**Hand-over after visit: clear roll-up floor screen**

The customer fits out shops and offices. They want a floor screen that works like a roll-up banner stand but carries clear sheet, to separate desks and queues without blocking the view. Staff put it up in the morning and pack it away at night. They plan to take 10,000 a year.

What they need:

- **Sheet:** it must take their own clear soft vinyl, 0.4 mm thick, at the full 1,219 mm width of the roll they buy.
- **Height:** the top edge has to line up with their fixed partitions, which are 1,800 mm high in offices and 2,300 mm at tills. They also want any height between, with the sheet taut.
- **View:** no upright in the middle 900 mm of the width.
- **Packing:** everything goes into their existing carrying bag, 1,308 × 305 × 102 mm inside.
- **Mass:** 10 kg at most with the sheet, because one person carries it.
- **Effort:** one person puts it up, with a hand pull of no more than 40 N anywhere in the travel.
- **Tugs:** children pull at the sheet. The screen must keep its height with 60 N on each side, acting down along the sheet, its normal tension included.
- **Floors:** tiled, up to 4 mm out over the length of the stand.
- **Scratched sheet:** shop staff replace it on site, without workshop tools.
- **Life:** 1,000 times up and down. Indoor use, wiped with a damp cloth and mild cleaner.
- **Cost:** they sell it on at about €150, so we need a factory cost of €55 or less.

It is a visual divider, not a guard rail, and nothing will be hung from it. How we make it and who supplies us is open.

---

## What the bag and the sheet leave me

The sheet sets the length. With 1,219 mm of film, the roller tube is 1,226 mm, the base body 1,235 mm and the base over its end caps 1,257 mm, inside the bag's 1,308 mm. A base 241 mm deep leaves 64 mm of the bag's width for the folded poles.

Two loads matter. The film's own tension acts all day. A tug adds to it, and I rate each side for 60 N along the film. That line runs from the top rail down to the slot in the base, so it falls between the feet and does not tip the stand.

## Two poles, each in three tubes

One central pole would be cheaper, but it stands in the view. It is also weak against a one-sided tug: 60 N at 520 mm is 31 N m, which moves the top of a 19 × 1 mm aluminium tube 31,200 × 2,300² / (2 × 70,000 × 2,297) = 510 mm sideways. I use two poles, 1,040 mm apart.

Each could be a plain two-tube telescope with a 1,250 mm outer tube. At 2,300 mm that exposes about 1,000 mm of the thin inner tube, which has less than half the outer tube's bending stiffness. I take two 19 × 1 mm tubes of 852 mm, joined by a steel spigot, with a 15 × 1 mm sliding tube on top. Only 584 mm of thin tube is then exposed. An elastic cord keeps the two lengths together when folded.

At 60 N the film's line passes 94 mm from the pole at the deck, so the stress there is 60 × 94 / 242 = 23 MPa, where 6063-T6 yields at about 170 MPa. Stiffness governs, not strength.

## Holding any height

Spring buttons in holes hold positively but only in steps. The customer wants every height between, so I use a twist lock. An acetal plug in the foot of the sliding tube has a neck 0.8 mm off centre, inside a split nylon ring with an equally off-centre bore. A twist spreads the two against the outer tube. I estimate 130 N of hold at 1 N m by hand. A PVC sleeve on the sliding tube meets the mouth bush at full height and keeps about 100 mm of overlap.

## Keeping the film taut

A hand crank needs a ratchet and leaves the film slack between teeth. A torsion spring inside the roller tensions it at every height.

The spring has 440 coils of 1.6 mm wire on a 25 mm mean diameter. Its rate is 206,000 × 1.6⁴ × 2π / (64 × 25 × 440) = 12 N mm per turn. With 10 turns of preload and a full roll of 28 mm radius, it pulls 120 / 28 = 4 N. Full height draws out nearly 15 more turns, which gives 299 N mm, 14 N on the film and about 780 MPa in the wire. With 16 turns of preload the film would pull 6 × 12 / 21.8 = 3.3 N harder there, and the hand would need 42 N.

Half the coils would give 477 N mm at the top and add 8 N to the pull. The coils are pitched at 1.8 mm, because each turn wound on needs another 1.6 mm of length: 440 × 0.2 = 88 mm is there and about 40 mm is used.

One end of the spring hooks into a drive plug that turns with the roller, the other into a support pinned to a fixed 6 mm rod. A flat tang on the rod sits in a slot in the end plate. Both plugs and the support are acetal, which runs dry on steel and aluminium.

A damper in the roller would brake the film, but not a rail that is let go. Soft vinyl can't hold the rail up, so it would still fall, and with the film slack it could land beside the base. I leave the damper out.

## The base as one extrusion

Folded sheet would need separate brackets for the end plates, the cover and the roller trough. At 10,000 bases a year an extrusion die pays, and one 6063 section with 2.3 mm walls gives the trough, the floor, the deck and four screw ports. The full roll has a radius of √(21.4² + 2,320 × 0.45 / π) = 28 mm in a trough of 32.2 mm, so more than 3 mm stays free before sag. A second extrusion is the arched cover. Its rear tongue stands in a groove in the deck, and the film runs over the bead on its front edge.

The end plates are 1.5 mm zinc-plated steel, blanked and pierced. Steel also lets the chromed ABS end caps hold on by three magnets each.

## Changing a scratched film

The right cap pulls off, and a 4 mm locking pin is clipped inside it. With the film drawn right out, the pin goes through the end plate into one of six holes in the idler plug and holds the spring. The film is joined to a canvas leader by hook-and-loop tape, so it peels off outside the slot.

At the top, the film is clamped between two extrusions that hinge together and snap shut on a sponge strip. Once the rail's end plugs are pulled off, a coin behind the lip opens them. The rail hangs on the hooks by a groove 6 mm deep. It is 12 mm thick and the slot about 7 mm, so it cannot be drawn into the base.

## Making and buying

Pole, roller and arbor tubes are stock tube and the PVC sleeves are extruded to size, all sawn to length and drilled where a pin or clip goes. The other small plastic parts are injection moulded with draft and cored sections. The spring is coiled, the rod's tang pressed and the locking pin bent. Film and leader are cut flat from the roll. Spigots are turned from steel tube. Screws, washers, magnets, spring pins, the idler plug's axle pin, rivet nuts, M5 levelling feet, tape, sponge, cord and the warning label are bought.

## Order of assembly

1. Fit rivet nuts, feet and pole sockets to the body.
2. Thread drive plug, arbor, spring and support on the rod, and pin the support. Slide on the roller tube, add the idler plug and pin both plugs.
3. Fit leader and film, lay the roller in the trough and screw on the end plates.
4. Wind the preload, lock it with the pin, then fit the cover.
5. Build the poles and stand them in the sockets.
6. Snap the rail on the film, fit its end plugs and stick the warning label on its front. Draw the locking pin, clip it into the right cap and fit the caps.

## Check against the brief

- **Sheet, 1,219 × 0.4 mm:** met, the roller tube is 1,226 mm and the rail 1,224 mm long.
- **Height 1,800 to 2,300 mm:** met. The rail's top edge sets from 1,759 to 2,343 mm; its end plugs stand 3 mm higher.
- **Clear middle 900 mm:** met, 1,012 mm between the pole sockets.
- **Bag:** met without the legs. The base is 1,257 × 241 mm and about 91 mm high with the rail parked on it. The longest folded pole section is 926 mm. Each folded pole is about 40 × 26 mm, so the two stack in the 64 × 102 mm beside the base.
- **Mass 10 kg:** met without the legs, 9.0 kg with film.
- **Pull 40 N:** to be tested. I estimate 14 + 14 + 11 = 39 N near full height, for the spring, the film, and the rail with friction. That is close, so a trial has to measure the pull, and show that one person can put the stand up alone to 2,300 mm and that the film still winds right in with 10 turns of preload. About 600 coils would take off another 2 N but need 13 m more wire and a longer rod, so I keep 440 for cost unless the trial goes over 40 N.
- **60 N a side:** to be tested. Lock and film clamp both hold by friction.
- **Floor 4 mm out:** met, the feet adjust over 5 mm.
- **Film change:** met, by hand and with a coin. Each new sheet needs a strip of loop tape stuck on.
- **1,000 cycles and damp wiping:** to be tested, the spring first.
- **€55:** not costed. Stock tube and the shorter spring serve it; the legs and the rail's tether or catch will add to it.

Weak spots, of which I accept the first two:

- At full height the pole tops lean forward by an estimated 45 mm in normal use and 105 mm at 60 N.
- A weight hung straight down on a hook is not allowed for: a 19 × 1 mm pole buckles at about 70 N.
- A rail that is let go flies back to the base, and from 2.3 m, with the spring behind it, it can hit a child. Nothing brakes it, so a 400 × 9 mm label on the rail's front carries the warning, and the instructions, still to be written, must repeat it: both hands on the rail until it hangs or is parked, and children well clear. A warning alone doesn't settle this, so it stays open: before release the rail needs a tether or catch that stops its fall, which isn't in the model yet.

Another that I don't accept. The legs it calls for are not in the design yet, and must be before it is released:

- The stand is light and tall. A level push at the top of about 88 × 106 / 2,343 = 4 N tips it. Standing up to a child's level pull is therefore missed. The base needs legs that swing out in front and behind. Their reach is still to be worked out from that pull, at 2,343 / 88 = 27 mm from the middle of the base for each newton at the top; they must stay within the bag and, together with the rail's tether or catch, within the 1 kg still free.

design.py (build123d, millimetres) builds the pieces and their assembly, and ends with product, the parts list, where each made piece names the folder of its shop programs. Its other words: bodies: what moves as one, the first standing still; joins: how the copies of a body hold; joints: a tree, each at 0 in the pose drawn; after: joints that move first; holds_by: the pair that keeps a setting, or hand, or load; lifts_off: kept on by its weight, or free to be pulled out; lifted: off the floor for this move; flexible: thin and springy; stops: copies that meet at the end of a range; couples: gears, screws, belts and cables; springs: their two ends; cables: drawn only; order: each copy with the way it comes from, and how far; show: about six seconds of the product at work; comes_out: pulls right out; in_place: wound, tied or threaded where it sits; carries: the load of its use; yearly: how many are made in a year; spec: the ratings, loads, sizes and flows of such a product; turn: leaves its place by turning. Part 1 of 2:

FILE: design.py
"""Roll-up floor screen: clear film on a spring roller in a wide aluminium base, hung on two telescopic poles."""
from functools import cache
from math import asin, atan2, cos, degrees, radians, sin, sqrt, tan

from build123d import *


SIDES = (-1, 1)
UP, DOWN = (Align.CENTER, Align.CENTER, Align.MIN), (Align.CENTER, Align.CENTER, Align.MAX)
DRAFT, BORE_DRAFT, RIB = 1, 0.6, 1.2  # mouldings
RUN_PLAY, SLIP_PLAY, GLUE_PLAY, PRESS = 0.2, 0.4, 0.2, 0.1  # on rod and drawn tube, in a raw bore, round a glued stem; oversize of a pressed moulding
TIP_R = 0.5  # usual corner radius of the extrusions

# Body and cover; corners of sections are (y, z) or (y, z, radius)
BASE_L, BODY_L, BODY_WALL = 1257, 1235, 2.3
HALF_DEPTH, FLOOR_Z, DECK_Z, NOSE_Z, APRON_SLOPE = 117.5, 11, 51, 24.5, 9
BODY_OUTLINE = [(-HALF_DEPTH, FLOOR_Z, 5), (HALF_DEPTH, FLOOR_Z, 5), (HALF_DEPTH, 28.5, 11), (93, 32, 6), (81.5, DECK_Z, 5),
                (0, DECK_Z), (0, NOSE_Z + HALF_DEPTH * tan(radians(APRON_SLOPE))), (-HALF_DEPTH, NOSE_Z, 8)]
ARCH_Z, ARCH_R, ARCH_BLEND = 28, 48, 9
LIP_ANGLE, COVER_ANGLE = 153, 136  # the slot lies between these, about the arch's centre
COVER_WALL, BEAD_R = 1.5, 3.6
COVER_TONGUE, SEAM, THROAT_ANGLE = 5, 0.2, 198  # the cover stands in a groove of the deck; the trough flares up to the slot
FLUTES, FLUTE_FROM, FLUTE_PITCH, FLUTE_R, FLUTE_H = 5, 20, 3, 5, 0.15  # the faint band along the apron
AXIS_Z, TROUGH_R, UNDERSIDE_GAP = 42.5, 34.5, (-78, -10)  # roller axis, trough, and the opening under the apron
SCREW_D, SCREW_L, PORT_D, PORT_WALL, PORT_MOUTH = 3.5, 13, 2.7, 2.1, 60  # ports for ST3.5 tapping screws
FLOOR_PORT_Y, TROUGH_PORT_ANGLES, COVER_PORT_ANGLE = 106, (205, 335), 44
FOOT_X, FOOT_Y, FOOT_D, FOOT_H, FOOT_STUD = 568, 96, 20, 8, 15  # M5 levelling feet, which set over 5 mm
NUT_D, NUT_PITCH, NUT_HOLE, NUT_HEAD_D, NUT_HEAD_H, NUT_NECK, NUT_L, NUT_THREAD = 5, 0.8, 7, 10, 1, 5.6, 9.1, 5.5  # M5 rivet nut as set

# End caps and plates
LUG_Y, LUG_Z, LUG_R = 86, 6, 4
CAP_DEPTH, CAP_PROUD, CAP_WALL, CAP_EDGE_R = (BASE_L - BODY_L) / 2, 3, 2, 2.5
PLATE_T, PLATE_PROUD, SCREW_HOLE, SCREW_SLOT = 1.5, 0.7, 3.9, 5.2  # the outer screws sit in slots
MAGNET_D, MAGNET_H, MAGNETS = 10, 3, [(-82, 20), (0, 63), (80, 22)]
LOCK_D, LOCK_L, LOCK_LEG, LOCK_BEND, LOCK_HOLE, LOCK_R = 4, 40, 16, 6, 4.4, 12  # locking pin and its holes
LOCK_AT, LOCK_DEPTH, CLIPS, CLIP_W, CLIP_SQUEEZE = (-22, 20), 4, [(12, 0, 0), (33, 0, 0), (0, 11.5, 90)], 7, 0.15  # its clips in the right cap

# Roller and spring
ROLLER_D, ROLLER_WALL = 38, 1.2
END_PLAY, THRUST_H, FLANGE_D, FLANGE_T, PLUG_WALL, PLUG_L = 1.5, 1, 42, 2, 2, 14  # the roller floats 3 mm between the plates
AXLE_D, AXLE_L, AXLE_SEAT = 6, 24, 16  # ISO 8745 grooved pin; the rod has its diameter
HUB_D, HUB_L, SEAT_Z, SEAT_T, FIN, RIM_L, GATE_FLAT = 10.2, 28, 15, 2.5, 1.6, 8, 0.5
CROSS_PIN_D, CROSS_PIN_L, PLUG_PIN_L, CROSS_PIN_Z = 2.5, 10, 5, 8  # ISO 8752 spring pins
TANG_T, TANG_W, TANG_FLARE, TANG_L, TANG_OUT = 0.4 * AXLE_D, 1.96 * AXLE_D, 1.2 * AXLE_D, 12, 7
ARBOR_D, ARBOR_WALL, EYE_L, EYE_W = 20, 1, 5, 2.2  # the eyes take the spring's hooks
MANDREL_D, MANDREL_L = 21, 6  # carries the spring's end coils, so that they don't rub on the arbor
WIRE, COIL_R, COILS, COIL_PITCH, TAIL_L, TAIL_BEND = 1.6, 12.5, 440, 1.8, 6, 3.2  # 12 N mm a turn
PRELOAD_TURNS, DRAWN_TURNS = 10, 11  # 4 to 14 N on the film, 780 MPa
PLUG_X = BODY_L / 2 - END_PLAY
SHOULDER_Z, ROLLER_BORE = THRUST_H + FLANGE_T, ROLLER_D - 2 * ROLLER_WALL
ROLLER_L = 2 * (PLUG_X - SHOULDER_Z)
COIL_L, COIL_Z = COIL_PITCH * COILS, SEAT_Z - SEAT_T / 2 + TAIL_BEND
SUPPORT_Z = 2 * COIL_Z + COIL_L
ROD_L = round(TANG_OUT + SUPPORT_Z + 2)

# Poles
POLE_X, POLE_Y, POLE_D, SLIDER_D, TUBE_WALL, TUBE_L = 520, 58, 19, 15, 1, 852
DRAWN_OUT, STROKE = 68, 584  # heights of 1759 to 2343
SOCKET_D, SOCKET_H, COLLAR_H, BUSH_H = 28, 3, 1.5, 2.5
HOOK_W, HOOK_FRONT, HOOK_H, HOOK_WALL, TONGUE_W = 20, 16, 14, 2, 16
SOCKET_HOLE, SOCKET_L, SOCKET_PLAY, PEG_D, PEG_L, PEG_CONE = 23, 12, 0.25, 14, 7, 2.1
SHOE_T, SHOE_L, SHOE_RIBS, KNOT_D = 2, 10, 6, 8.2
SPIGOT_BORE, SPIGOT_FIXED, SPIGOT_FREE, SPIGOT_PRESS, SPIGOT_PLAY = 14, 35, 50, 0.05, 0.25
CORD_D, CORD_HOLE, ANCHOR_L = 3, 3.5, 8
BUSH_L, STOP_L, STOP_WALL = 11, 90, 0.7  # the stop sleeve keeps the tubes overlapped at full height
PIP_HOLE, PIP_H, PIP_Z = 4, 0.6, 7  # the bush snaps into a hole at the back of the tube
STEM_L, CAM_HEAD, NECK_D, NECK_L, THROW = 16, 5, 9, 12, 0.8  # twist lock: 1 N m by hand holds about 130 N
RING_SPRING, RING_GIVE, RING_RIBS, CAM_PIN_L, CAM_PIN_Z = 0.5, 0.1, 7, 16, 8  # the ring's oversize, its squeeze when tight, the plug's spring pin
FULL_TWIST, DOG_AT, DOG_ANGLE, DOG_R, DOG_L = 85, -105, 24, 7.8, 4  # a dog under the cam's head ends the twist in the ring's gap
WASHER_D, WASHER_HOLE, WASHER_T = 12, 4.3, 1  # ISO 7093 M4 washer
BORE, RING_L = POLE_D - 2 * TUBE_WALL, NECK_L - SLIP_PLAY
TWIST = round(2 * degrees(asin((SLIP_PLAY + RING_GIVE) / 2 / THROW)))  # from free to tight
LOWER_Z = FLOOR_Z + BODY_WALL + SHOE_T
JOINT_Z = LOWER_Z + TUBE_L
UPPER_Z = JOINT_Z + COLLAR_H
MOUTH_Z = UPPER_Z + TUBE_L
HOOK_Z = MOUTH_Z + BUSH_H + DRAWN_OUT
SLIDER_L = STROKE + STOP_L + BUSH_L + BUSH_H + HOOK_H - HOOK_WALL
SLIDER_Z = HOOK_Z + HOOK_H - HOOK_WALL - SLIDER_L

# Film and leader
FILM_W, FILM_T, KINK_R = 1219, 0.4, 10
LAYER, FILM_TURNS, LEADER_TURNS, LAP_ANGLE = 0.45, 4, 3, 60  # what is still on the roller
TAPE_W, TAPE_T = 20, 1  # low hook-and-loop tape, as it lies engaged
LEADER_R = ROLLER_D / 2 + FILM_T / 2 + LAYER * LEADER_TURNS
ROLL_R = LEADER_R + TAPE_T + FILM_T + LAYER * FILM_TURNS

# Rail; its section is drawn about the film and the rail's lower edge
RAIL_L, RAIL_H, RAIL_FRONT, RAIL_BACK, RAIL_WALL = 1224, 21, -4, 8, 1
KNOB_D, KNOB_Z, RAIL_PLUG_T = 16, 16, 3
HINGE_D, HINGE_BORE, HINGE_PLAY, KNUCKLE_END, NECK_Y, TAIL_SLOPE, OPEN = 5.2, 3, 0.15, -58, -1.2, 21, 25
RAIL_PEG_L, PEG_BARB, PEG_BARBS, TAB_Y, TAB_T = 10, 0.2, (3, 6.5), 4.9, 1.6
GROOVE_W, GROOVE_H, GRIP, HEEL_R = 2.8, 6, 7, 1
LEAF_T, BARB, NOSE_R, LEAD_IN, HOLD = 0.9, 0.6, 0.4, 22, 55  # the snap and its ramps in and out; leaf, groove and neck spring as one, at 130 MPa
STRIP_W, STRIP_T, STRIP_GAP = 5, 3, 1.9  # sponge strip: it presses the film with about 180 N
LABEL_L, LABEL_H, LABEL_T, LABEL_Z = 400, 9, 0.2, 4  # warning label, on the flat front of the jaw
KNUCKLE_R = HINGE_D / 2 + HINGE_PLAY + RAIL_WALL
KNUCKLE = Vector(RAIL_FRONT + KNUCKLE_R, RAIL_H - KNUCKLE_R)
HINGE = KNUCKLE + (0.8 * HINGE_PLAY, -0.6 * HINGE_PLAY)  # strip and catch take up the play
LEAF_Y = RAIL_BACK - LEAF_T
JAW_NOSE = Vector(LEAF_Y - 0.2 - NOSE_R, HINGE.Y + 0.6)  # middles of the two round noses
LEAF_NOSE = JAW_NOSE + (2 * NOSE_R - BARB, ((2 * NOSE_R - BARB) * cos(radians(HOLD)) - 2 * NOSE_R) / sin(radians(HOLD)))  # the jaw's nose lies on the catch
GROOVE_Y = FILM_T / 2 + RAIL_WALL + GROOVE_W / 2
RAIL_Y, RAIL_Z = POLE_Y - HOOK_FRONT - 0.5, HOOK_Z + HOOK_H + 0.3


def polar(r, angle, z=0):
    return r * cos(radians(angle)), z + r * sin(radians(angle))


BEAD, LIP = Vector(polar(ARCH_R - BEAD_R, COVER_ANGLE, ARCH_Z)), Vector(polar(ARCH_R, LIP_ANGLE, ARCH_Z))
FEET = [(s * FOOT_X, t * FOOT_Y) for s in SIDES for t in SIDES]
BODY_PORTS = [*[(s * FLOOR_PORT_Y, FLOOR_Z + BODY_WALL + PORT_D / 2, 90) for s in SIDES],  # y, z, the way its mouth faces
              *[(*polar(TROUGH_R + PORT_D / 2, a, AXIS_Z), a) for a in TROUGH_PORT_ANGLES]]
COVER_PORTS = [(*polar(ARCH_R - BEAD_R, a, ARCH_Z), mouth) for a, mouth in ((COVER_PORT_ANGLE, 200), (COVER_ANGLE, -20))]
COVER_Y = sqrt(ARCH_R ** 2 - (DECK_Z - ARCH_Z) ** 2)  # where the arch meets the deck
SCREWS = [port[:2] for port in BODY_PORTS + COVER_PORTS]


def rounded(corners):
    """A face from corners (x, y) or (x, y, radius)."""
    with BuildSketch(mode=Mode.PRIVATE) as face:
        with BuildLine():
            Polyline(*[c[:2] for c in corners], close=True)
        make_face()
        for c in corners:
            if len(c) > 2:
                fillet(face.vertices().sort_by_distance(c[:2])[0], c[2])
    return face.sketch


def sharp(sketch):
    """The vertices at which an outline has a corner."""
    ends = [(e @ t, e % t) for e in sketch.edges() for t in (0, 1)]
    ways = lambda v: [way for at, way in ends if (at - v.center()).length < 1e-4]
    return [v for v in sketch.vertices() if abs(ways(v)[0].dot(ways(v)[1])) < 0.97]


def port_cut(y, z, mouth):
    """A screw port, open toward the angle mouth."""
    reach = PORT_D / 2 + PORT_WALL + 1
    half = reach * tan(radians(PORT_MOUTH / 2))
    with BuildSketch() as cut:
        with Locations(Location((y, z), mouth)):
            Circle(PORT_D / 2)
            Polygon((0, 0), (reach, -half), (reach, half), align=None)
    return cut.sketch


def sector(r, start, end):
    return rounded([(0, 0), polar(r, start), polar(r, end)])


def lean(height, draft=DRAFT):
    return height * tan(radians(draft))


def cored(d, narrow, wide):
    """A hole of diameter d at z = narrow that opens toward z = wide, as its core pin does."""
    return turned([(0, narrow), (d / 2, narrow), (d / 2 + lean(abs(wide - narrow), BORE_DRAFT), wide), (0, wide)])


def turned(corners):
    """A solid of revolution about z from corners (r, z) or (r, z, radius)."""
    with BuildPart() as solid:
        with BuildSketch(Plane.XZ):
            add(rounded(corners))
        revolve(axis=Axis.Z)
    return solid.part


def tube(d, wall, length):
    with BuildPart() as part:
        Cylinder(d / 2, length, align=UP)
        Cylinder(d / 2 - wall, length, align=UP, mode=Mode.SUBTRACT)
    return part.part


def pin_hole(piece, start, z, d=CROSS_PIN_D):
    """The piece with a cross hole at z, that runs from y = start out through its +y side."""
    with BuildPart() as part:
        add(piece)
        with Locations(Location((0, start, z), (-90, 0, 0))):
            Cylinder(d / 2, ROLLER_D, align=UP, mode=Mode.SUBTRACT)
    return part.part


# ---------------------------------------------------------------- base

@cache
def silhouette(lugs=False):
    """The base seen from its end; plates and caps have a lug at each corner."""
    with BuildSketch() as belly, Locations((0, AXIS_Z)):
        Circle(TROUGH_R)
        Rectangle(3 * TROUGH_R, 2 * TROUGH_R, align=(Align.CENTER, Align.MIN), mode=Mode.SUBTRACT)
    with BuildSketch() as shape:
        with Locations((0, ARCH_Z)):
            Circle(ARCH_R)
            Rectangle(3 * ARCH_R, ARCH_R, align=(Align.CENTER, Align.MAX), mode=Mode.SUBTRACT)
        add(rounded(BODY_OUTLINE))
        add(belly.sketch)
        fillet([v for v in sharp(shape) if v.Y < DECK_Z - 1], ARCH_BLEND)
        if lugs:
            for s in (-1, 1):
                add(rounded([(s * HALF_DEPTH, LUG_Z, 2 * LUG_R), (s * (LUG_Y + 3), LUG_Z, LUG_R), (s * (LUG_Y - 6), FLOOR_Z + 5), (s * HALF_DEPTH, FLOOR_Z + 5)]))
            fillet(sharp(shape), LUG_R)
    return shape.sketch


@cache
def body_section():
    r = TROUGH_R - BODY_WALL
    flare = Vector(polar(r, THROAT_ANGLE, AXIS_Z))
    throat = flare.X - (LIP.Y - flare.Y) * tan(radians(THROAT_ANGLE))
    with BuildSketch() as trough:  # the room for roller and cover
        add(rounded([(flare.X, flare.Y), (r, AXIS_Z), (r, DECK_Z, 3), (POLE_Y, DECK_Z), (POLE_Y, 2 * DECK_Z),
                     (LIP.X - 12, 2 * DECK_Z), (LIP.X - 12, LIP.Y), (throat, LIP.Y, 3)]))
        with Locations((0, AXIS_Z)):
            Circle(r)
        with Locations((COVER_Y + SEAM, DECK_Z)):
            Rectangle(COVER_WALL + 2 * SEAM, 2 * COVER_TONGUE, align=(Align.MAX, Align.CENTER))
    with BuildSketch() as hollow:
        offset(silhouette(), -BODY_WALL)
        with Locations((UNDERSIDE_GAP[0], 0)):
            Rectangle(UNDERSIDE_GAP[1] - UNDERSIDE_GAP[0], FLOOR_Z + 2 * BODY_WALL, align=Align.MIN)
        add(offset(trough.sketch, BODY_WALL, mode=Mode.PRIVATE), mode=Mode.SUBTRACT)
    with BuildSketch() as flute:
        with Locations((0, FLUTE_H - FLUTE_R)):
            Circle(FLUTE_R)
        Rectangle(FLUTE_PITCH, 1, mode=Mode.INTERSECT)
    with BuildSketch() as section:
        add(silhouette())
        add(trough.sketch, mode=Mode.SUBTRACT)
        add(hollow.sketch, mode=Mode.SUBTRACT)
        with Locations(*[p[:2] for p in BODY_PORTS]):
            Circle(PORT_D / 2 + PORT_WALL)
        for port in BODY_PORTS:
            add(port_cut(*port), mode=Mode.SUBTRACT)
        fillet([v for v in sharp(section) if min((v.center() - p[:2]).length for p in BODY_PORTS) > PORT_D], TIP_R)
        with Locations(Location((-HALF_DEPTH, NOSE_Z), APRON_SLOPE)), Locations(*[(FLUTE_FROM + k * FLUTE_PITCH, 0) for k in range(FLUTES)]):
            add(flute.sketch)
    return section.sketch


def make_body():
    with BuildPart() as body:
        with BuildSketch(Plane.YZ):
            add(body_section())
        extrude(amount=BODY_L / 2, both=True)
        for x in (-POLE_X, POLE_X):
            with Locations((x, POLE_Y, DECK_Z)):
                Hole(SOCKET_HOLE / 2, 2 * BODY_WALL)
            with Locations((x, POLE_Y, FLOOR_Z)):
                Hole(PEG_D / 2, 2 * BODY_WALL)
        with Locations((0, 0, FLOOR_Z)), GridLocations(2 * FOOT_X, 2 * FOOT_Y, 2, 2):
            Hole(NUT_HOLE / 2, 2 * BODY_WALL)
    return body.part


@cache
def cover_section():
    """An arch whose rear tongue stands in the deck's groove; the film runs over the bead on its front edge, which is also a screw port."""
    far, inner, low = polar(2 * ARCH_R, COVER_ANGLE, ARCH_Z), COVER_Y - COVER_WALL, DECK_Z - COVER_TONGUE
    with BuildSketch() as section:
        with Locations((0, ARCH_Z)):
            Circle(ARCH_R)
            Circle(ARCH_R - COVER_WALL, mode=Mode.SUBTRACT)
        add(rounded([(0, DECK_Z), (ARCH_R, DECK_Z), (ARCH_R, far[1]), far, polar(ARCH_R - 5, COVER_ANGLE, ARCH_Z)]), mode=Mode.INTERSECT)
        add(rounded([(inner, low, 0.7), (COVER_Y, low, 0.7), (COVER_Y, DECK_Z), (inner, DECK_Z)]))
        with Locations(*[p[:2] for p in COVER_PORTS]):
            Circle(BEAD_R - 0.01)
        for port in COVER_PORTS:
            add(port_cut(*port), mode=Mode.SUBTRACT)
    return section.sketch


def make_cover():
    with BuildPart() as cover:
        with BuildSketch(Plane.YZ):
            add(cover_section())
        extrude(amount=BODY_L / 2, both=True)
    return cover.part


def make_plate(tang):
    """End plate: with the slot that holds the rod's tang, or with the axle's bearing and the locking hole."""
    with BuildPart() as plate:
        with BuildSketch():
            offset(silhouette(True), PLATE_PROUD)
            with Locations(*SCREWS[:2]):
                SlotOverall(SCREW_SLOT, SCREW_HOLE, mode=Mode.SUBTRACT)
            with Locations(*SCREWS[2:]):
                Circle(SCREW_HOLE / 2, mode=Mode.SUBTRACT)
            with Locations((0, AXIS_Z)):
                if tang:
                    RectangleRounded(TANG_W + 2 * SLIP_PLAY, TANG_T + SLIP_PLAY, 0.4, mode=Mode.SUBTRACT)
                else:
                    Circle((AXLE_D + RUN_PLAY) / 2, mode=Mode.SUBTRACT)
                    with Locations((LOCK_R, 0)):
                        Circle(LOCK_HOLE / 2, mode=Mode.SUBTRACT)
        extrude(amount=PLATE_T)
    return plate.part


def cap_shell(proud, depth, edge_r):
    """The cap's outside, or the room in it: the rim lies on z = 0."""
    with BuildPart() as shell:
        for z in (0, depth):
            with BuildSketch(Plane.XY.offset(z)):
                offset(silhouette(True), proud - lean(z))
        loft(ruled=True)
        fillet(shell.edges().group_by(Axis.Z)[-1], edge_r)
    return shell.part


def make_cap(right):
    """Chromed cap; the right one carries the locking pin, the left one is its mirror image without clips."""
    floor = CAP_DEPTH - CAP_WALL
    with BuildPart() as cap:
        add(cap_shell(CAP_PROUD, CAP_DEPTH, CAP_EDGE_R))
        add(cap_shell(CAP_PROUD - CAP_WALL, floor, CAP_EDGE_R - CAP_WALL), mode=Mode.SUBTRACT)
        r, seat, top = MAGNET_D / 2 + 0.15, PLATE_T + MAGNET_H, PLATE_T + 0.5
        with Locations(*MAGNETS):  # cups for the magnets
            add(turned([(r, top), (r + 1, top), (r + 1 + lean(floor), floor), (r - 0.6 - lean(floor), floor), (r - 0.6, seat), (r, seat)]))
        if right:  # three pairs of plain jaws squeeze the pin's two legs, and it lies on two ribs
            jaw = (LOCK_D - CLIP_SQUEEZE) / 2 - lean(floor - LOCK_DEPTH, BORE_DRAFT)
            with BuildSketch(Plane.XY.offset(floor)), Locations(LOCK_AT), Locations(*[Location(c[:2], c[2]) for c in CLIPS]):
                with GridLocations(0, 2 * jaw + RIB, 1, 2):
                    Rectangle(CLIP_W, RIB)
            extrude(amount=LOCK_DEPTH - 1.5 - floor, taper=BORE_DRAFT)
            chamfer(cap.edges(Select.LAST).group_by(Axis.Z)[0], 0.3)
            with BuildSketch(Plane.XY.offset(floor)), Locations(LOCK_AT), Locations((LOCK_BEND + 0.5, 0), (LOCK_L - 1.5, 0)):
                Rectangle(RIB, LOCK_D)
            extrude(amount=LOCK_DEPTH + LOCK_D / 2 - floor, taper=BORE_DRAFT)
    return cap.part if right else mirror(cap.part, Plane.YZ)


def make_lock_pin():
    with BuildPart() as pin:
        with BuildLine():
            FilletPolyline((LOCK_L, 0), (0, 0), (0, LOCK_LEG), radius=LOCK_BEND)
        with BuildSketch(Plane.YZ.offset(LOCK_L)):
            Circle(LOCK_D / 2)
        sweep()
    return pin.part


def make_socket():
    """Bright collar in the deck; z = 0 is the deck."""
    r, out = (POLE_D + SOCKET_PLAY) / 2, (SOCKET_HOLE - GLUE_PLAY) / 2
    return turned([(r, 0), (r + lean(SOCKET_L, BORE_DRAFT), -SOCKET_L), (out - lean(SOCKET_L), -SOCKET_L), (out, 0), (SOCKET_D / 2, 0), (SOCKET_D / 2, SOCKET_H, 2.2), (r, SOCKET_H, 1)])


# ---------------------------------------------------------------- roller

def make_roller():
    """Smooth inside: it turns on the rod support's rim. A pin at each end keys it to its plug."""
    z = CROSS_PIN_Z - SHOULDER_Z
    return pin_hole(pin_hole(tube(ROLLER_D, ROLLER_WALL, ROLLER_L), 0, z), 0, ROLLER_L - z)

def spring_seat(r):
    """Disc of radius r with the eye that a hook of the spring goes through, the mandrel for its end coils, and the finned hub that carries the arbor."""
    with BuildPart() as seat:
        with BuildSketch(Plane.XY.offset(SEAT_Z - SEAT_T)):
            Circle(r)
            with Locations((WIRE / 2 + 0.4 - TAIL_BEND - EYE_L / 2, -COIL_R)):
                RectangleRounded(EYE_L, EYE_W, 0.4, mode=Mode.SUBTRACT)
        extrude(amount=SEAT_T)
        with BuildSketch(Plane.XY.offset(SEAT_Z)):
            Circle(HUB_D / 2)
            with PolarLocations(0, 2, angular_range=180):
                Rectangle(ARBOR_D - 2 * ARBOR_WALL - RUN_PLAY, FIN)
        extrude(amount=HUB_L - SEAT_Z, taper=BORE_DRAFT)
        with BuildSketch(Plane.XY.offset(SEAT_Z)):
            Circle(MANDREL_D / 2)
            Circle(MANDREL_D / 2 - PLUG_WALL, mode=Mode.SUBTRACT)
        extrude(amount=MANDREL_L, taper=BORE_DRAFT)
        fillet(seat.edges().sort_by_distance((0, MANDREL_D / 2, SEAT_Z))[0], WIRE / 2)
    return seat.part

def make_drive_plug(drilled=True):
    """A cup that is open toward the end plate, so that the spring's hook can be seen in it; the tang's flare lies in the thrust collar, whose end is z = 0."""
    r, room, floor, slope = (ROLLER_BORE - RUN_PLAY) / 2, TANG_W / 2 + 1.3, SEAT_Z - SEAT_T, lean(SEAT_Z, BORE_DRAFT)
    with BuildPart() as plug:
        add(spring_seat(r - 1))
        add(turned([(r - PLUG_WALL, THRUST_H), (FLANGE_D / 2, THRUST_H), (FLANGE_D / 2, SHOULDER_Z), (r, SHOULDER_Z),
                    (r - slope, SEAT_Z), (r - 1.5, SEAT_Z), (r - 1.5, floor), (r - PLUG_WALL - slope, floor)]))
        add(turned([(room, 0), (room + 1.5, 0), (room + 1.5 + slope, floor), (room - slope, floor)]))
        add(cored(AXLE_D + RUN_PLAY, floor, HUB_L), mode=Mode.SUBTRACT)
    return pin_hole(plug.part, COIL_R, CROSS_PIN_Z) if drilled else plug.part


def make_support(drilled=True):
    """Pinned on the rod; its rim is the bearing in the roller's bore. A flat at its side keeps the gate's stub off that bore."""
    r, floor, slope = (ROLLER_BORE - SLIP_PLAY) / 2, SEAT_Z - SEAT_T, lean(RIM_L, BORE_DRAFT)
    with BuildPart() as support:
        add(spring_seat(r - 0.5))
        add(turned([(r - 1, floor), (r, floor), (r - slope, floor + RIM_L, 0.8), (r - 1.6, floor + RIM_L), (r - 1.6 - slope, SEAT_Z), (r - 1, SEAT_Z)]))
        split(bisect_by=Plane((r - GATE_FLAT, 0, floor), z_dir=(1, 0, lean(1, BORE_DRAFT))), keep=Keep.BOTTOM)
        add(cored(HUB_D, 0, floor))
        add(cored(AXLE_D + RUN_PLAY, 0, HUB_L), mode=Mode.SUBTRACT)
    return pin_hole(support.part, -HUB_D, CROSS_PIN_Z) if drilled else support.part


def make_idler_plug(drilled=True):
    """z = 0 is the thrust boss round the axle."""
    r, boss, end, slope = (ROLLER_BORE - RUN_PLAY) / 2, AXLE_D - 0.5, SHOULDER_Z + PLUG_L, lean(PLUG_L, BORE_DRAFT)
    with BuildPart() as plug:
        add(turned([(0, 0), (boss, 0), (boss, THRUST_H), (FLANGE_D / 2, THRUST_H), (FLANGE_D / 2, SHOULDER_Z), (r, SHOULDER_Z), (r - slope, end), (r - PLUG_WALL, end),
                    (r - PLUG_WALL - slope, SHOULDER_Z + 0.5), (boss + slope, SHOULDER_Z + 0.5), (boss, AXLE_SEAT), (0, AXLE_SEAT)]))
        add(cored(AXLE_D - 1, 0, AXLE_SEAT), mode=Mode.SUBTRACT)
        if drilled:
            Hole(AXLE_D / 2)
        with PolarLocations(LOCK_R, 6):
            Hole(LOCK_HOLE / 2)
    return pin_hole(plug.part, COIL_R, CROSS_PIN_Z) if drilled else plug.part


def make_rod():
    """z = 0 is the end of the pressed tang."""
    with BuildPart() as rod:
        Box(TANG_W, TANG_T, TANG_L, align=UP)
        with BuildSketch(Plane.XY.offset(TANG_L)):
            Rectangle(TANG_W, TANG_T)
        with BuildSketch(Plane.XY.offset(TANG_L + TANG_FLARE)):
            Circle(AXLE_D / 2)
        loft()
        with Locations((0, 0, TANG_L + TANG_FLARE)):
            Cylinder(AXLE_D / 2, ROD_L - TANG_L - TANG_FLARE, align=UP)
    return pin_hole(rod.part, -AXLE_D, TANG_OUT + SUPPORT_Z - CROSS_PIN_Z)


def make_arbor():
    return tube(ARBOR_D, ARBOR_WALL, round(SUPPORT_Z - 2 * (SEAT_Z + MANDREL_L) - 1))


def make_spring():
    """Right-hand torsion spring. Each end is a hook that goes through its seat's eye and comes back behind it, so that the preload
    draws it home. Its coils are drawn as a plain ring from z = 0"""
    with BuildPart() as tail:
        with BuildLine(Plane.XZ.offset(COIL_R)):
            Line((0.2, 0), (0, 0))
            JernArc((0, 0), (-1, 0), TAIL_BEND, 180)
            Line((0, -2 * TAIL_BEND), (TAIL_L, -2 * TAIL_BEND))
        with BuildSketch(Plane((0.2, -COIL_R, 0), z_dir=(1, 0, 0))):
            Circle(WIRE / 2 - 0.01)
        sweep()
    with BuildPart() as spring:
        with Locations((0, 0, -WIRE / 2)):
            add(tube(2 * COIL_R + WIRE, WIRE, COIL_L + WIRE))
        with Locations(Location(), Location((0, 0, COIL_L), (0, 180, 0))):
            add(tail.part)
    return spring.part


# ---------------------------------------------------------------- film and leader

def spiral(r, degrees_wound):
    """Half turns that wind inward from radius r: (flat before it, radius, angle)."""
    return [(LAYER, r - LAYER * (k + 1) / 2, min(180, degrees_wound - 180 * k)) for k in range(-(-degrees_wound // 180))]


def film_course():
    """Where the film's top edge lies, and its flats and bends from there: down to the bead, under the roller, and round it."""
    kink, axis = Vector(RAIL_Y - KINK_R, RAIL_Z - 1), Vector(0, AXIS_Z)
    over = BEAD_R + FILM_T / 2 + 0.02
    first, second = BEAD - kink, axis - BEAD
    down = degrees(atan2(first.Y, first.X) - asin((KINK_R + over) / first.length))
    inward = degrees(atan2(second.Y, second.X) - asin((ROLL_R - over) / second.length))
    wound = spiral(ROLL_R, 360 * FILM_TURNS + LAP_ANGLE)
    steps = [(GRIP + 1, KINK_R, down + 90), (sqrt(first.length ** 2 - (KINK_R + over) ** 2), over, inward - down),
             (sqrt(second.length ** 2 - (ROLL_R - over) ** 2) + LAYER, *wound[0][1:]), *wound[1:], (LAYER, 0, 0)]
    return Location((RAIL_Y, RAIL_Z + GRIP), -90), steps, inward


def leader_course():
    """The leader begins under the film's end, and its last half turn is taped to the roller."""
    return Location((0, AXIS_Z), film_course()[2]) * Location((0, -LEADER_R)), [*spiral(LEADER_R, 360 * LEADER_TURNS), (LAYER, 0, 0)]


def web(steps):
    """A strip of the film's width along x, that starts at the origin toward +y and follows flats and bends."""
    with BuildPart() as strip:
        with BuildSketch(Plane.YZ):
            with BuildLine():
                at, t = Location(), FILM_T / 2
                point = lambda where, side: (where * Pos(0, side)).position
                Line(point(at, -t), point(at, t))
                for flat, r, angle in steps:
                    start = at * Pos(flat, 0)
                    swing = lambda a: start * Pos(0, r * (1 if angle > 0 else -1)) * Rot(Z=a) * Pos(0, -r * (1 if angle > 0 else -1))
                    for side in (-t, t):
                        Line(point(at, side), point(start, side))
                        if angle:
                            ThreePointArc(*[point(swing(angle * f), side) for f in (0, 0.5, 1)])
                    at = swing(angle)
                Line(point(at, -t), point(at, t))
            make_face()
        extrude(amount=FILM_W / 2, both=True)
    return strip.part


def make_film():
    return web(film_course()[1])


def make_leader():
    return web(leader_course()[1])


def make_splice():
    """Hook tape sewn to the leader and loop tape stuck to the film, curved as they lie on the roll; the two are drawn as one"""
    flat, r, _ = leader_course()[1][0]
    with BuildPart() as tape:
        with BuildSketch(Plane.YZ), Locations((flat, r)):
            Circle(r + FILM_T / 2 + TAPE_T)
            Circle(r + FILM_T / 2, mode=Mode.SUBTRACT)
            add(sector(2 * r, -90, degrees(TAPE_W / r) - 90), mode=Mode.INTERSECT)
        extrude(amount=FILM_W / 2, both=True)
    return tape.part


def across(place):
    """A place in the (y, z) section as a place in the product."""
    return Location((0, place.position.X, place.position.Y), (place.orientation.Z, 0, 0))


# ---------------------------------------------------------------- rail

@cache
def rail_section():
    """Back of the rail: hinge tube, neck, the anvil behind the film, the groove that takes the hooks, and a thin leaf that rises from the lower edge and ends in the catch."""
    face, wall, roof, knee = FILM_T / 2, RAIL_WALL, GROOVE_H + RAIL_WALL, GRIP + 1.5
    front, rear = GROOVE_Y - GROOVE_W / 2, GROOVE_Y + GROOVE_W / 2
    over, under = LEAF_NOSE + polar(NOSE_R, 180 - HOLD), LEAF_NOSE + polar(NOSE_R, 180 + LEAD_IN)
    leaf = [(RAIL_BACK, over.Y + (RAIL_BACK - over.X) / tan(radians(HOLD)), NOSE_R), (over.X, over.Y), (under.X, under.Y),
            (LEAF_Y, under.Y - (LEAF_Y - under.X) / tan(radians(LEAD_IN)), 2), (LEAF_Y, wall, 0.9)]
    with BuildSketch() as section:
        add(rounded([(face, 0, NOSE_R), (front, 0, NOSE_R), (front, GROOVE_H, TIP_R), (rear, GROOVE_H, TIP_R), (rear, 0, HEEL_R), (RAIL_BACK, 0, HEEL_R), *leaf,
                     (rear + wall, wall, 0.9), (rear + wall, roof, 1), (front, roof, TIP_R), (front, knee, 1), (NECK_Y + wall, knee + 2, 1),
                     (NECK_Y + wall, HINGE.Y), (NECK_Y, HINGE.Y), (NECK_Y, knee + 1.6, 1), (face, knee - 0.4, 1)]))
        with Locations(LEAF_NOSE):
            Circle(NOSE_R)
        with Locations(HINGE):
            Circle(HINGE_D / 2)
            Circle(HINGE_BORE / 2, mode=Mode.SUBTRACT)
        fillet(sharp(section), NOSE_R)
    return section.sketch


@cache
def jaw_section():
    """Front of the rail. Pressing its lip swings its tail up the leaf's ramp and over the catch; the gap behind the lip takes a coin, to prise it open."""
    back, y, z = -FILM_T / 2 - STRIP_GAP, KNUCKLE.X, KNUCKLE.Y
    face, reach, far = back - RAIL_WALL, JAW_NOSE.X - y - 0.5, polar(RAIL_H, KNUCKLE_END)
    with BuildSketch() as section:
        with Locations(KNUCKLE):
            Circle(KNUCKLE_R)
            add(rounded([(0, 0), far, (back - y, far[1]), (back - y, 0)]), mode=Mode.SUBTRACT)
        add(rounded([(RAIL_FRONT, 0, 0.8), (back, 0, 0.8), (back, z), (face, z), (face, 2.6, TIP_R), (RAIL_FRONT, 2, 0.8)]))
        with Locations(Location(JAW_NOSE, -TAIL_SLOPE)):
            add(rounded([(NOSE_R, -NOSE_R, NOSE_R), (NOSE_R, RAIL_WALL - NOSE_R, TIP_R), (-reach, RAIL_WALL - NOSE_R), (-reach, -NOSE_R)]))
        with Locations(KNUCKLE):
            Circle(KNUCKLE_R - RAIL_WALL, mode=Mode.SUBTRACT)
        fillet(sharp(section), NOSE_R)
    return section.sketch


def rail_length(section):
    with BuildPart() as rail:
        with BuildSketch(Plane.YZ):
            add(section)
        extrude(amount=RAIL_L / 2, both=True)
    return rail.part


def make_rail():
    return rail_length(rail_section())


def make_jaw():
    return rail_length(jaw_section())


def make_strip():
    """Self-adhesive sponge strip on the jaw, at its free thickness."""
    return rail_length(Pos(-FILM_T / 2 - STRIP_GAP, GRIP - STRIP_W) * Rectangle(STRIP_T, STRIP_W, align=Align.MIN))


def make_label():
    """Warning on the jaw's front: both hands on the rail until it hangs or is parked, and children well clear."""
    with BuildPart() as label:
        with Locations((0, -FILM_T / 2 - STRIP_GAP - RAIL_WALL, LABEL_Z)):
            Box(LABEL_L, LABEL_T, LABEL_H, align=(Align.CENTER, Align.MAX, Align.MIN))
    return label.part


def make_rail_plug(right):
    """Its barbed peg grips in the hinge tube. Its tab stands under the jaw's tail, so it goes in only when the rail is shut.
    z = 0 is the rail's end; the right one is the mirror image."""
    r, middle, roof = HINGE_BORE / 2 + 0.03, (RAIL_FRONT + RAIL_BACK) / 2, GROOVE_H + RAIL_WALL + 0.1
    barbs = [corner for z in PEG_BARBS for corner in ((r, z - 0.5), (r + PEG_BARB, z), (r, z + 1.5))]
    with BuildPart() as plug:
        with BuildSketch():
            with Locations((middle - 1, KNOB_Z)):
                Circle(KNOB_D / 2)
            with Locations((middle, 0)):
                RectangleRounded(RAIL_BACK - RAIL_FRONT, KNOB_Z, 1.5, align=(Align.CENTER, Align.MIN))
        extrude(amount=-RAIL_PLUG_T, taper=DRAFT)
        with BuildSketch(), Locations((TAB_Y, roof)):
            RectangleRounded(TAB_T, JAW_NOSE.Y - 0.2 - roof, 0.5, align=(Align.CENTER, Align.MIN))
        extrude(amount=RAIL_PEG_L / 2, taper=DRAFT)
        with Locations(HINGE):
            add(turned([(0, 0), (r, 0), *barbs, (r - 0.3, RAIL_PEG_L), (0, RAIL_PEG_L)]))
    return mirror(plug.part, Plane.YZ) if right else plug.part


# ---------------------------------------------------------------- poles

def make_pole_tube():
    return tube(POLE_D, TUBE_WALL, TUBE_L)


def make_upper_tube():
    return pin_hole(make_pole_tube(), 0, TUBE_L - PIP_Z, PIP_HOLE)


def make_slider():
    return pin_hole(tube(SLIDER_D, TUBE_WALL, SLIDER_L), -POLE_D, CAM_PIN_Z)


SPIGOT_PROFILE = [((BORE + SPIGOT_PRESS) / 2 - 0.5, -SPIGOT_FIXED), ((BORE + SPIGOT_PRESS) / 2, 1.5 - SPIGOT_FIXED), ((BORE + SPIGOT_PRESS) / 2, 0), (POLE_D / 2, 0),
                  (POLE_D / 2, COLLAR_H), ((BORE - SPIGOT_PLAY) / 2, COLLAR_H), ((BORE - SPIGOT_PLAY) / 2, COLLAR_H + SPIGOT_FREE - 1.5), ((BORE - SPIGOT_PLAY) / 2 - 0.5, COLLAR_H + SPIGOT_FREE)]


def make_spigot():
    """z = 0 is the foot of the upper tube; the seat toward -z is knurled and pressed into it."""
    return turned([*SPIGOT_PROFILE, (SPIGOT_BORE / 2, COLLAR_H + SPIGOT_FREE), (SPIGOT_BORE / 2, -SPIGOT_FIXED)])


def stem(bore, length):
    """A hollow stem from z = 0 that slips into a tube, to be glued or pinned."""
    r, slope = (bore - GLUE_PLAY) / 2, lean(length, BORE_DRAFT)
    return turned([(r - 1.8, 0), (r, 0), (r - slope, length), (r - 1.8 + slope, length)])


def make_shoe():
    """Foot of the pole: its coned peg finds the hole in the body's floor, the cord's knot lies inside it, and its ribs are pressed into the tube, whose end is z = 0."""
    peg, low, knot, roof, r = (PEG_D - SOCKET_PLAY) / 2, -SHOE_T - PEG_L, KNOT_D / 2, SHOE_L - SHOE_T, (BORE + PRESS) / 2
    with BuildPart() as shoe:
        with BuildSketch(), PolarLocations(0, SHOE_RIBS // 2, angular_range=180):
            Rectangle(POLE_D, RIB + 0.2)
        extrude(amount=SHOE_L, taper=BORE_DRAFT)
        add(turned([(knot + 1, 0), (r, 0), (r, roof), (r - 0.7, SHOE_L), (knot + 1, SHOE_L)]), mode=Mode.INTERSECT)
        add(turned([(CORD_HOLE / 2, SHOE_L), (CORD_HOLE / 2, roof), (knot - lean(roof - low, BORE_DRAFT), roof), (knot, low), (peg - PEG_CONE, low), (peg, low + PEG_L / 2),
                    (peg, -SHOE_T), (POLE_D / 2, -SHOE_T), (POLE_D / 2, 0), (knot + 1.7, 0), (knot + 1.5, SHOE_L)]))
    return shoe.part


def make_anchor():
    """Cup for the cord's other knot. The cord pulls its flange down on the spigot's inner end, which is z = 0"""
    r, rim, floor = (SPIGOT_BORE + PRESS) / 2, (BORE - SLIP_PLAY) / 2, SHOE_T - ANCHOR_L
    return turned([(CORD_HOLE / 2, -ANCHOR_L), (r - 0.5, -ANCHOR_L), (r, -ANCHOR_L / 2), (r, 0), (rim, 0), (rim, SHOE_T),
                   (r - PLUG_WALL, SHOE_T), (r - PLUG_WALL - 0.3, floor, 0.8), (CORD_HOLE / 2, floor)])


def bush_slit():
    """At the back of the bush"""
    with BuildPart() as slit:
        with BuildSketch(Plane.XY.offset(-PIP_Z)):
            Rectangle(PIP_HOLE - RUN_PLAY - 0.1, POLE_D, align=(Align.CENTER, Align.MIN))
        extrude(amount=PIP_Z + BUSH_H + 1, taper=-DRAFT)
    return slit.part


def make_bush():
    """Slit down to a pip that snaps into the upper tube; the sliding tube, fitted after it, keeps the pip there. z = 0 is the tube's mouth."""
    r, bore, slope, pip = (BORE - GLUE_PLAY) / 2, (SLIDER_D + RUN_PLAY) / 2, 0.1, (PIP_HOLE - RUN_PLAY) / 2
    with BuildPart() as barb:
        with BuildSketch(Plane.YZ):
            add(rounded([(bore - 1, pip), (BORE / 2 + PIP_H, pip), (BORE / 2 + PIP_H, 0), (r - slope, -pip), (bore - 1, -pip)]))
        extrude(amount=pip, both=True)
        Cylinder(pip, 2 * POLE_D, rotation=(90, 0, 0), mode=Mode.INTERSECT)
    with BuildPart() as bush:
        add(turned([(0, BUSH_H), (POLE_D / 2, BUSH_H, 0.6), (POLE_D / 2, 0), (r, 0), (r - slope, -BUSH_L), (0, -BUSH_L)]))
        add(bush_slit(), mode=Mode.SUBTRACT)
        with Locations((0, 0, -PIP_Z)):
            add(barb.part)
        add(cored(2 * bore, BUSH_H, -BUSH_L), mode=Mode.SUBTRACT)
    return bush.part


def make_stop():
    return pin_hole(tube(SLIDER_D + RUN_PLAY + 2 * STOP_WALL, STOP_WALL, STOP_L), -POLE_D, CAM_PIN_Z)


def make_cam(drilled=True):
    """Plug in the foot of the sliding tube (z = 0), with the off-centre neck below its head."""
    with BuildPart() as cam:
        Cylinder((BORE - SLIP_PLAY) / 2, CAM_HEAD, align=DOWN)
        add(cored(SLIDER_D - 2 * TUBE_WALL - 4, 2 - CAM_HEAD, 0), mode=Mode.SUBTRACT)
        add(stem(SLIDER_D - 2 * TUBE_WALL, STEM_L))
        with Locations((THROW, 0, -CAM_HEAD)):
            add(cored(NECK_D, -NECK_L, 0))
            add(cored(PORT_D - 0.2, 2, -NECK_L), mode=Mode.SUBTRACT)
        with BuildSketch(Plane.XY.offset(-CAM_HEAD)):
            add(sector(DOG_R, DOG_AT - DOG_ANGLE / 2, DOG_AT + DOG_ANGLE / 2))
            Circle(NECK_D / 2 - 2 * THROW, mode=Mode.SUBTRACT)
        extrude(amount=DOG_L, dir=(0, 0, -1))
    return pin_hole(cam.part, -POLE_D, CAM_PIN_Z) if drilled else cam.part


def make_ring():
    """Thin split ring as moulded, larger than the tube's bore, so that it drags there; its ribs end on a circle that is off centre by the neck's throw."""
    r, slope, gap = (BORE + RING_SPRING) / 2, lean(RING_L, BORE_DRAFT), (DOG_AT - DOG_ANGLE / 2, DOG_AT + DOG_ANGLE / 2 + FULL_TWIST)
    with BuildPart() as ring:
        add(turned([(r - RIB, 0), (r - slope / 2, 0), (r, RING_L / 2), (r - slope / 2, RING_L), (r - RIB + slope, RING_L)]))
        with BuildSketch(), PolarLocations(r - 0.5, RING_RIBS, gap[1] + 4, 352 + gap[0] - gap[1], endpoint=True):
            Rectangle(r / 2, RIB + 0.2, align=(Align.MAX, Align.CENTER))
        extrude(amount=RING_L, taper=BORE_DRAFT)
        with Locations((THROW, 0)):
            add(cored(NECK_D + SLIP_PLAY + RING_SPRING, 0, RING_L), mode=Mode.SUBTRACT)
        with BuildSketch():
            add(sector(2 * BORE, *gap))
        extrude(amount=RING_L, dir=(0, 0, 1), taper=-BORE_DRAFT, mode=Mode.SUBTRACT)
    return ring.part


def hook_block(inset):
    half = HOOK_W / 2 - inset
    with BuildPart() as block:
        with BuildSketch():
            add(rounded([(-half, inset - HOOK_FRONT, 2.5 - inset), (half, inset - HOOK_FRONT, 2.5 - inset), (half, half, 6 - inset), (-half, half, 6 - inset)]))
        extrude(amount=HOOK_H - inset, dir=(0, 0, 1), taper=DRAFT)
    return block.part

def make_hook():
    """Caps the sliding tube; its tongue enters the rail's groove. z = 0 is its underside."""
    roof = HOOK_H - HOOK_WALL
    with BuildPart() as hook:
        add(hook_block(0))
        fillet(hook.edges().group_by(Axis.Z)[-1], 0.6)
        add(hook_block(HOOK_WALL), mode=Mode.SUBTRACT)
        with Locations(Location((0, 0, roof), (180, 0, 0))):
            add(stem(SLIDER_D - 2 * TUBE_WALL, STEM_L))
        with BuildSketch(Plane.XY.offset(HOOK_H)), Locations((0, RAIL_Y - POLE_Y + GROOVE_Y)):
            RectangleRounded(TONGUE_W, GROOVE_W - SLIP_PLAY, 0.8)
        extrude(amount=RAIL_Z + GROOVE_H - HOOK_Z - HOOK_H, taper=BORE_DRAFT)
        chamfer(hook.edges().group_by(Axis.Z)[-1], 0.5)
    return hook.part


# ---------------------------------------------------------------- bought parts

def make_screw():
    r = SCREW_D / 2
    with BuildPart() as screw:
        add(turned([(0, -SCREW_L), (0.35, -SCREW_L), (r, 2.8 - SCREW_L), (r, 0), (3.3, 0), (3.3, 2.9, 1.4), (0, 2.9)]))
        with Locations((0, 0, 2.9)), PolarLocations(0, 2, angular_range=180):
            Box(3.6, 0.8, 1.8, align=DOWN, mode=Mode.SUBTRACT)
    return screw.part

def make_rivet_nut():
    """z = 0 is the underside of the body. The fold behind the wall is left off"""
    r, neck, thread = NUT_HOLE / 2, NUT_NECK / 2, NUT_L - NUT_THREAD
    return turned([(neck, -NUT_HEAD_H), (NUT_HEAD_D / 2, -NUT_HEAD_H), (NUT_HEAD_D / 2, 0), (r, 0), (r, NUT_L), (NUT_D / 2, NUT_L), (NUT_D / 2, thread), (neck, thread)])


def make_foot():
    r, stud, top = FOOT_D / 2, NUT_D / 2, FOOT_H + FOOT_STUD
    return turned([(0, 0), (r, 0, 0.8), (r, FOOT_H - 2, 1.5), (2 * stud, FOOT_H), (stud, FOOT_H), (stud, top - 0.6), (stud - 0.6, top), (0, top)])


def make_magnet():
    return turned([(0, 0), (MAGNET_D / 2, 0, 0.2), (MAGNET_D / 2, MAGNET_H, 0.2), (0, MAGNET_H)])


def make_axle():
    """Its three grooves raise ridges that bite in the plug's drilled hole; they are left off"""
    r = AXLE_D / 2
    return turned([(0, 0), (r - 0.6, 0), (r, 0.6), (r, AXLE_L - 0.6), (r - 0.6, AXLE_L), (0, AXLE_L)])


def make_spring_pin(length):
    """As it sits in its hole; free, it is 0.3 larger."""
    with BuildPart() as pin:
        Cylinder(CROSS_PIN_D / 2, length)
        chamfer(pin.edges().filter_by(GeomType.CIRCLE), 0.25)
        Cylinder(CROSS_PIN_D / 2 - 0.5, length, mode=Mode.SUBTRACT)
        Box(0.3, CROSS_PIN_D, length, align=(Align.CENTER, Align.MIN, Align.CENTER), mode=Mode.SUBTRACT)
    return pin.part


def make_washer():
    return tube(WASHER_D, (WASHER_D - WASHER_HOLE) / 2, WASHER_T)


if __name__ == "__main__":
    def facing(x, way, z=0):
        """Stands a piece at x with its own z along way * x and its own y up."""
        return Plane((x, 0, z), x_dir=(0, way, 0), z_dir=(way, 0, 0)).location

    poles = [Location((s * POLE_X, POLE_Y, 0)) for s in SIDES]
    feet = [Location(at) for at in FEET]
    drive, idler, rail = facing(-PLUG_X, 1, AXIS_Z), facing(PLUG_X, -1, AXIS_Z), Location((0, RAIL_Y, RAIL_Z))
    support = facing(SUPPORT_Z - PLUG_X, -1, AXIS_Z)
    neck_z = SLIDER_Z - CAM_HEAD - NECK_L
    screw, magnet, nut, foot, socket = make_screw(), make_magnet(), make_rivet_nut(), make_foot(), make_socket()
    lower, upper, slider, spigot, shoe, anchor, bush = make_pole_tube(), make_upper_tube(), make_slider(), make_spigot(), make_shoe(), make_anchor(), make_bush()
    cam, ring, washer, hook, stop, cam_pin = make_cam(), make_ring(), make_washer(), make_hook(), make_stop(), make_spring_pin(CAM_PIN_L)
    assembly = Compound(children=[
        Location() * make_body(),  # Body-1
        Location() * make_cover(),  # Cover-1
        facing(-BODY_L / 2 - PLATE_T, 1) * make_plate(True),  # Tang plate-1
        facing(BODY_L / 2, 1) * make_plate(False),  # Axle plate-1
        *[facing(s * (BODY_L / 2 + PLATE_T), s) * Pos(s * y, z) * screw for s in SIDES for y, z in SCREWS],  # Plate screw
        facing(-BODY_L / 2, -1) * make_cap(False),  # Left cap-1
        facing(BODY_L / 2, 1) * make_cap(True),  # Right cap-1
        *[facing(s * (BODY_L / 2 + PLATE_T), s) * Pos(s * y, z) * magnet for s in SIDES for y, z in MAGNETS],  # Magnet
        facing(BODY_L / 2, 1) * Pos(*LOCK_AT, LOCK_DEPTH) * make_lock_pin(),  # Locking pin-1
        *[at * Pos(Z=FLOOR_Z) * nut for at in feet],  # Rivet nut
        *[at * foot for at in feet],  # Foot
        *[at * Pos(Z=DECK_Z) * socket for at in poles],  # Socket
        drive * Pos(Z=SHOULDER_Z) * make_roller(),  # Roller tube-1
        drive * make_drive_plug(),  # Drive plug-1
        idler * make_idler_plug(),  # Idler plug-1
        *[at * Location((0, (ROLLER_D - PLUG_PIN_L) / 2 - 0.1, CROSS_PIN_Z), (90, 0, 0)) * make_spring_pin(PLUG_PIN_L) for at in (drive, idler)],  # Plug pin
        idler * Pos(Z=AXLE_SEAT - AXLE_L) * make_axle(),  # Axle pin-1
        drive * Pos(Z=-TANG_OUT) * make_rod(),  # Spring rod-1
        drive * Pos(Z=SEAT_Z + MANDREL_L) * make_arbor(),  # Spring arbor-1
        drive * Pos(Z=COIL_Z) * make_spring(),  # Spring-1
        support * make_support(),  # Rod support-1
        support * Location((0, 0, CROSS_PIN_Z), (90, 0, 0)) * make_spring_pin(CROSS_PIN_L),  # Cross pin-1
        across(leader_course()[0]) * make_leader(),  # Leader-1
        across(leader_course()[0]) * make_splice(),  # Splice tape-1
        across(film_course()[0]) * make_film(),  # Film-1
        rail * make_rail(),  # Rail back-1
        rail * make_jaw(),  # Rail jaw-1
        rail * make_strip(),  # Grip strip-1
        rail * make_label(),  # Warning label-1
        rail * facing(-RAIL_L / 2, 1) * make_rail_plug(False),  # Rail plug-1
        rail * facing(RAIL_L / 2, -1) * make_rail_plug(True),  # Right rail plug-1
        *[at * Pos(Z=LOWER_Z) * shoe for at in poles],  # Pole shoe
        *[at * Pos(Z=LOWER_Z) * lower for at in poles],  # Lower tube
        *[at * Location((0, 0, UPPER_Z), (180, 0, 0)) * spigot for at in poles],  # Spigot
        *[at * Pos(Z=UPPER_Z) * upper for at in poles],  # Upper tube
        *[at * Pos(Z=UPPER_Z + SPIGOT_FIXED) * anchor for at in poles],  # Cord anchor
        *[at * Pos(Z=MOUTH_Z) * bush for at in poles],  # Mouth bush
        *[at * Pos(Z=SLIDER_Z) * slider for at in poles],  # Sliding tube
        *[at * Pos(Z=SLIDER_Z) * cam for at in poles],  # Cam plug
        *[at * Pos(Z=SLIDER_Z) * stop for at in poles],  # Stop sleeve
        *[at * Location((0, 0, SLIDER_Z + CAM_PIN_Z), (90, 0, 0)) * cam_pin for at in poles],  # Cam pin
        *[at * Location((0, 0, neck_z + SLIP_PLAY), -TWIST) * ring for at in poles],  # Cam ring
        *[at * Pos(THROW, 0, neck_z - WASHER_T) * washer for at in poles],  # Cam washer
        *[at * Location((THROW, 0, neck_z - WASHER_T), (180, 0, 0)) * screw for at in poles],  # Cam screw
        *[at * Pos(Z=HOOK_Z) * hook for at in poles],  # Hook
    ])


def made(folder, material, finish, **more):
    return {"folder": folder, "material": material, "finish": finish, **more}


def both(*names):
    return [f"{name}-{k}" for name in names for k in (1, 2)]


ALU, SILVER, GREY = "aluminium 6063-T6", "anodised aluminium", "#85868a plastic"
POLES = [(1, "left", -POLE_X), (2, "right", POLE_X)]
SLOT = Vector(BEAD.X - BEAD_R, BEAD.Y)  # where the film leaves the base
SPAN = Vector(RAIL_Y, RAIL_Z) - SLOT
FILM_LEAN = atan2(SPAN.X, SPAN.Y)
LIFT, SWING, RAISED = 14, 0.4, 300  # off the hooks: up, then forward about the slot
UNHOOKED = {"rail.slide": LIFT, "rail.turn": SWING}
PULL_LEAN = FILM_LEAN - radians(SWING)  # the line from there down to the slot
PARKED_Z = ARCH_Z + sqrt((ARCH_R + HEEL_R) ** 2 - (SLOT.X + RAIL_BACK - HEEL_R + 0.3) ** 2) - HEEL_R  # the rail is 12 thick and the slot's throat 7, so it lands on the cover
WOUND_IN = SPAN.length - (PARKED_Z - SLOT.Y) / cos(PULL_LEAN)
DRAWN_RIGHT_OUT = round(sum(flat + radians(angle) * r for flat, r, angle in film_course()[1][2:] + leader_course()[1][:2]))  # for a film change: the splice is well out, and two turns stay on
HUNG_TURN = degrees(PULL_LEAN) * RAISED / SPAN.length
HUNG_SLIDE = (SPAN.Y + RAISED - SPAN.length * cos(FILM_LEAN - radians(HUNG_TURN))) / cos(PULL_LEAN)
X, Z, NX, NZ = [1, 0, 0], [0, 0, 1], [-1, 0, 0], [0, 0, -1]

product = {
    "name": "Roll-up floor screen",
    "yearly": 10000,
    "pieces": {
        "Body": made("body", ALU, SILVER),
        "Cover": made("cover", ALU, SILVER),
        "Tang plate": made("tang_plate", "steel DC01", "zinc steel"),
        "Axle plate": made("axle_plate", "steel DC01", "zinc steel"),
        "Left cap": made("left_cap", "ABS", "chrome"),
        "Right cap": made("right_cap", "ABS", "chrome"),
        "Locking pin": made("locking_pin", "mild steel S235", "zinc steel"),
        "Socket": made("socket", "ABS", "chrome"),
        "Roller tube": made("roller_tube", ALU, "aluminium"),
        "Drive plug": made("drive_plug", "acetal (POM)", "white plastic"),
        "Idler plug": made("idler_plug", "acetal (POM)", "white plastic"),
        "Spring rod": made("spring_rod", "mild steel S235", "zinc steel"),
        "Spring arbor": made("spring_arbor", ALU, "aluminium"),
        "Spring": made("spring", "spring steel", "oiled spring steel", flexible=True),
        "Rod support": made("rod_support", "acetal (POM)", "white plastic"),
        "Leader": made("leader", "fabric", "dark grey fabric"),
        "Film": made("film", "PVC", "clear", flexible=True, set=True),  # soft, plasticised vinyl, not the rigid grade
        "Rail back": made("rail_back", ALU, SILVER),
        "Rail jaw": made("rail_jaw", ALU, SILVER),
        "Rail plug": made("rail_plug", "TPE", GREY),
        "Right rail plug": made("right_rail_plug", "TPE", GREY),
        "Pole shoe": made("pole_shoe", "PA6", GREY),
        "Lower tube": made("pole_tube", ALU, SILVER),
        "Upper tube": made("upper_tube", ALU, SILVER),
        "Spigot": made("spigot", "mild steel S235", "nickel"),
        "Cord anchor": made("cord_anchor", "PA6", GREY),
        "Mouth bush": made("mouth_bush", "PA6", "black plastic"),
